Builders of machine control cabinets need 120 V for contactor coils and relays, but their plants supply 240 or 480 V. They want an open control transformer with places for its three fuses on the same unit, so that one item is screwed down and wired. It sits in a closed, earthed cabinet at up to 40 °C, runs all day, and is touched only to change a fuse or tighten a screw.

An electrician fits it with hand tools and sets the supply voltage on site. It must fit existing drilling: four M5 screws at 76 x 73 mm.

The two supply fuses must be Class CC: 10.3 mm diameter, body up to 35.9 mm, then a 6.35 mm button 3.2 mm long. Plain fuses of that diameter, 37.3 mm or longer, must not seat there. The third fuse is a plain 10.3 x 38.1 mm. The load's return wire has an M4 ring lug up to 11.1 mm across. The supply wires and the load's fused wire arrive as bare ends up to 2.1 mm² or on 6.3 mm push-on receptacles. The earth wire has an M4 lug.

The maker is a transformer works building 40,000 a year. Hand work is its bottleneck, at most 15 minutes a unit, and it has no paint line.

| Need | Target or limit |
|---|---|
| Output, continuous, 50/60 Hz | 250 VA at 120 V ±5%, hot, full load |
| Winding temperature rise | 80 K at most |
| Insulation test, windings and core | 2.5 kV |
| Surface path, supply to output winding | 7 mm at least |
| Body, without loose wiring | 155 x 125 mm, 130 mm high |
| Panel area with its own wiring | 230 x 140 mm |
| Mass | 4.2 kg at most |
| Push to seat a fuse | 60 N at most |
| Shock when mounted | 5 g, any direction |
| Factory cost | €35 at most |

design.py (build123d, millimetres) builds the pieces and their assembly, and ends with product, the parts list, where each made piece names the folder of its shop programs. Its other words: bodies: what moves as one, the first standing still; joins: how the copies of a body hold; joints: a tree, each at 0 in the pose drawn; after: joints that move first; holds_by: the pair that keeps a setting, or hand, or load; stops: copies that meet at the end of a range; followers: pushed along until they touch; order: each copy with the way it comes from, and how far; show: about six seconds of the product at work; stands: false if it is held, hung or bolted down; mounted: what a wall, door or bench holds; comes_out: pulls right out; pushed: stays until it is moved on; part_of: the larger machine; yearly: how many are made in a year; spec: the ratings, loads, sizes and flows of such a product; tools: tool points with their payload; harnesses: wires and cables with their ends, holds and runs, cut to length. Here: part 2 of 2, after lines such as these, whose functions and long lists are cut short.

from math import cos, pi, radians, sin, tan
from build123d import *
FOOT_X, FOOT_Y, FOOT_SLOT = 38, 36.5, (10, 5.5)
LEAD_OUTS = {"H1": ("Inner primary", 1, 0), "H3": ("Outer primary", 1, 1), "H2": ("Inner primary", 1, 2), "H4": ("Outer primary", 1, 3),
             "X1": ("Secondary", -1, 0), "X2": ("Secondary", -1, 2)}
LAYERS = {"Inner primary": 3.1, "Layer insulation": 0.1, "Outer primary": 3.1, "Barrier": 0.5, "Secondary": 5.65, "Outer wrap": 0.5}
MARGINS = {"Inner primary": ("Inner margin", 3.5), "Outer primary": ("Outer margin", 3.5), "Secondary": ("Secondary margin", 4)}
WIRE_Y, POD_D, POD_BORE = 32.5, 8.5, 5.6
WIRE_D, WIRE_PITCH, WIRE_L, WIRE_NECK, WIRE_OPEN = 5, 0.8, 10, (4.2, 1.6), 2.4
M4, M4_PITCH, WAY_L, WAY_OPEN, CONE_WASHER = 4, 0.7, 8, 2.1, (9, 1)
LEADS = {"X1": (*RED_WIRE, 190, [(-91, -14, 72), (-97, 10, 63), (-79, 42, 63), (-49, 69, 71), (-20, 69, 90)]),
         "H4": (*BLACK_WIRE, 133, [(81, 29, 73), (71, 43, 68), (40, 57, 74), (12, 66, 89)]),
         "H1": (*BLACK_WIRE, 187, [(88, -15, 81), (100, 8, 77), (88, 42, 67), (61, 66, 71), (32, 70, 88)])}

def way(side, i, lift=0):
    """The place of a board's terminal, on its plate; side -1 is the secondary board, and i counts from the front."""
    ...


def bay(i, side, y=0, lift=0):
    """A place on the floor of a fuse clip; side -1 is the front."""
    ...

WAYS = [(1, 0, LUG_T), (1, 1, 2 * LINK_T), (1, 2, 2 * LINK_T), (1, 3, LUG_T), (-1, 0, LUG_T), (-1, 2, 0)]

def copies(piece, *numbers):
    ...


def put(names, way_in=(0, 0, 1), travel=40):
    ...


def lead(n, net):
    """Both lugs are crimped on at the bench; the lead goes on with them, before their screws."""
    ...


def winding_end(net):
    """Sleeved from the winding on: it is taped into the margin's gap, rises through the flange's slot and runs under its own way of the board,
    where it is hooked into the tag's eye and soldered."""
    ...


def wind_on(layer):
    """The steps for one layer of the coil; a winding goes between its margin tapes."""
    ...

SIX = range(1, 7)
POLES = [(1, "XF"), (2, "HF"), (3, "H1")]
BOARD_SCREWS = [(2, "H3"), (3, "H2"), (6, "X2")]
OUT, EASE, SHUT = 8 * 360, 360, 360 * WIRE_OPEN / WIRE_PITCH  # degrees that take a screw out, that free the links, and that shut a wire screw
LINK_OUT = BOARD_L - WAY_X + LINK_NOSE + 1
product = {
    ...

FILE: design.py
    "joints": [
        *[{"name": pole, "type": "screw", "on": "frame", "moves": f"{pole} screw", "at": way(*WAYS[n - 1][:2]).position, "axis": [0, 0, -1], "pitch": M4_PITCH,
           "range": [-OUT, 0 if WAYS[n - 1][2] else 360 * WAY_OPEN / M4_PITCH], "comes_out": True} for n, pole in BOARD_SCREWS],
        # for 240 V the links are drawn out and go back one on H1-H3 and one on H2-H4; only their way out is given
        *[{"name": link, "type": "slide", "on": "frame", "moves": link, "at": way(1, 1).position, "axis": [1, 0, 0], "range": [0, LINK_OUT], "comes_out": True,
           "after": {"H3": -EASE, "H2": -EASE}, "holds_by": pair}
          for link, pair in (("upper link", ["Terminal screw-2", "Voltage link-2"]), ("lower link", ["Terminal plate-2", "Voltage link-1"]))],
        *[{"name": pole, "type": "screw", "on": "frame", "moves": f"{pole} screw", "at": bay(n - 1, -1, WIRE_Y).position, "axis": [0, 0, -1], "pitch": WIRE_PITCH, "range": [-OUT, SHUT], "comes_out": True} for n, pole in POLES],
        # a pressure plate has no upper stop: it is captive on its screw and leaves with it
        *[{"name": f"{pole} clamp", "type": "slide", "on": "frame", "moves": f"{pole} plate", "at": bay(n - 1, -1, WIRE_Y).position, "axis": [0, 0, -1], "range": [-WIRE_PITCH * OUT / 360, WIRE_OPEN]} for n, pole in POLES],
    ],
    "stops": [{"joint": f"{pole} clamp", "at": WIRE_OPEN, "between": [f"Pressure plate-{n}", f"Fuse clip-{n}"]} for n, pole in POLES],
    "followers": [{"joint": f"{pole} clamp", "between": [f"Pressure plate-{n}", f"Wire screw-{n}"], "pushed": True} for n, pole in POLES],
    "show": [{"move": {"H3": -EASE, "H2": -EASE}, "seconds": 0.7}, {"move": {"upper link": LINK_OUT, "lower link": LINK_OUT}, "seconds": 0.8},
             {"move": {"upper link": 0, "lower link": 0}, "seconds": 0.8}, {"move": {"H3": 0, "H2": 0, "H1": -SHUT, "HF": -SHUT, "XF": -SHUT}, "seconds": 1},
             {"move": {"H1": SHUT, "HF": SHUT}, "seconds": 1.5}, {"move": {"XF": SHUT, "X2": SHUT}, "seconds": 1.5}],
    "joins": [
        # TIG seams across the sheets: along the base's lips, in the grooves on the core's two outer faces and along both long edges of the strap
        ["E stack-1", "Base plate-1", "weld"], ["I stack-1", "E stack-1", "weld"], ["Stud strap-1", "I stack-1", "weld"],
        # the studs are discharge welded on the bare strap and base
        *[[stud, "Stud strap-1", "weld"] for stud in copies("Weld stud", 1, 2)], ["Earth stud-1", "Base plate-1", "weld"],
        ["Bobbin-1", "E stack-1", "glue"],
        *[[f"{layer}-1", f"{under}-1", "glue"] for layer, under in zip(LAYERS, ["Bobbin", *LAYERS])],
        *[[tape, f"{layer}-1", "glue"] for layer in MARGINS for tape in copies(MARGINS[layer][0], 1, 2)],
        # tail and tag are bent under the shelf, not upset
        *[[f"Terminal plate-{n}", f"Terminal board-{1 if s > 0 else 2}", "stake"] for n, (s, i, room) in zip(SIX, WAYS)],
        *[[gate, "Fuse block-1", "snap"] for gate in copies("Rejection gate", 1, 2)],
        *[[film, stack, "glue"] for film in ("Rating label-1", "Barcode label-1") for stack in ("E stack-1", "I stack-1")],
    ],
    # supply, load and earth are the installer's wires: on the front screws H1, HF and XF, on X2 and on the earth stud
    "harnesses": [*[winding_end(net) for net in LEAD_OUTS], *[lead(n, net) for n, net in enumerate(LEADS, 1)]],
    "order": [
        {"put": ["Base plate-1"]},
        put(["Earth stud-1"], (0, 1, 0)),
        put(["E stack-1"]),
        {"group": "coil", "steps": [{"put": ["Bobbin-1"]}, *[step for layer in LAYERS for step in wind_on(layer)]]},
        put(["@coil"], travel=60),
        {"group": "yoke", "steps": [{"put": ["Stud strap-1"]}, put(copies("Weld stud", 1, 2)), put(["I stack-1"], (0, 0, -1))]},
        put(["@yoke"]),
        {"group": "primary board", "steps": [{"put": ["Terminal board-1"]}, *[put(copies(piece, 1, 2, 3, 4)) for piece in ("Terminal nut", "Terminal plate")]]},
        {"group": "secondary board", "steps": [{"put": ["Terminal board-2"]}, *[put(copies(piece, 5, 6)) for piece in ("Terminal nut", "Terminal plate")]]},
        # the welded core and coil are varnished as one before the boards go on; once these are bolted, the windings' ends are soldered from below
        put(["@primary board"], (1, 0, 0)),
        put(["@secondary board"], (-1, 0, 0)),
        put(copies("Core bolt", 1, 2), (1, 0, 0), 120),
        put(copies("Core nut", 1, 2), (-1, 0, 0)),
        *[put([name], (0, 1, 0)) for name in ("Earth washer-1", "Earth washer-2", "Earth nut-1")],
        {"group": "fuse holder", "steps": [{"put": ["Fuse block-1"]}, *[put(copies(piece, *SIX)) for piece in ("Square nut", "Fuse clip")],
                                           put(copies("Clip screw", *range(1, 13))), put(copies("Rejection gate", 1, 2))]},
        put(["@fuse holder"]),
        put(copies("Stud washer", 1, 2)),
        put(copies("Stud nut", 1, 2)),
        # one lead a step; the H1 lead goes last, over the H4 lead
        *[put([f"{piece}-{n}" for piece in ("Board lug", "Block lug", "Lug sleeve")]) for n, pole in POLES],
        *[put([link], (1, 0, 0)) for link in copies("Voltage link", 1, 2)],
        put(copies("Terminal screw", *SIX)),
        *[put([f"Wire screw-{n}", f"Pressure plate-{n}"]) for n in SIX],
        put(["Rating label-1", "Barcode label-1"], (0, -1, 0)),
    ],
    "part_of": "control cabinet",  # its earth wire goes between the washers on the earth stud; the welds bond core and base
    "stands": False,
    "mounted": ["Base plate-1"],
    "spec": {  # volts are the primary's as linked, amps and ka the secondary's; the installer's Class CC fuses break faults on the line side
        "volts": 480, "amps": 2.08, "hz": 50, "watts": 250, "ka": 0.04, "watts_lost": 26, "cooling": "AN", "ip": 0, "grams": 3720, "size": [140, 110, 116],
        "mates": [["E stack-1", "EI core 96"], ["Bobbin-1", "EI bobbin 96"], ["Base plate-1", f"holes {2 * FOOT_X}x{2 * FOOT_Y:g}"],
                  ["Fuse block-1", "holder 10x38"], *[[gate, "Class CC rejection"] for gate in copies("Rejection gate", 1, 2)]],
        "swap": {"pull": [0, 0, 1], "grip": "E stack-1", "live": False, "tools": True},
    },
}
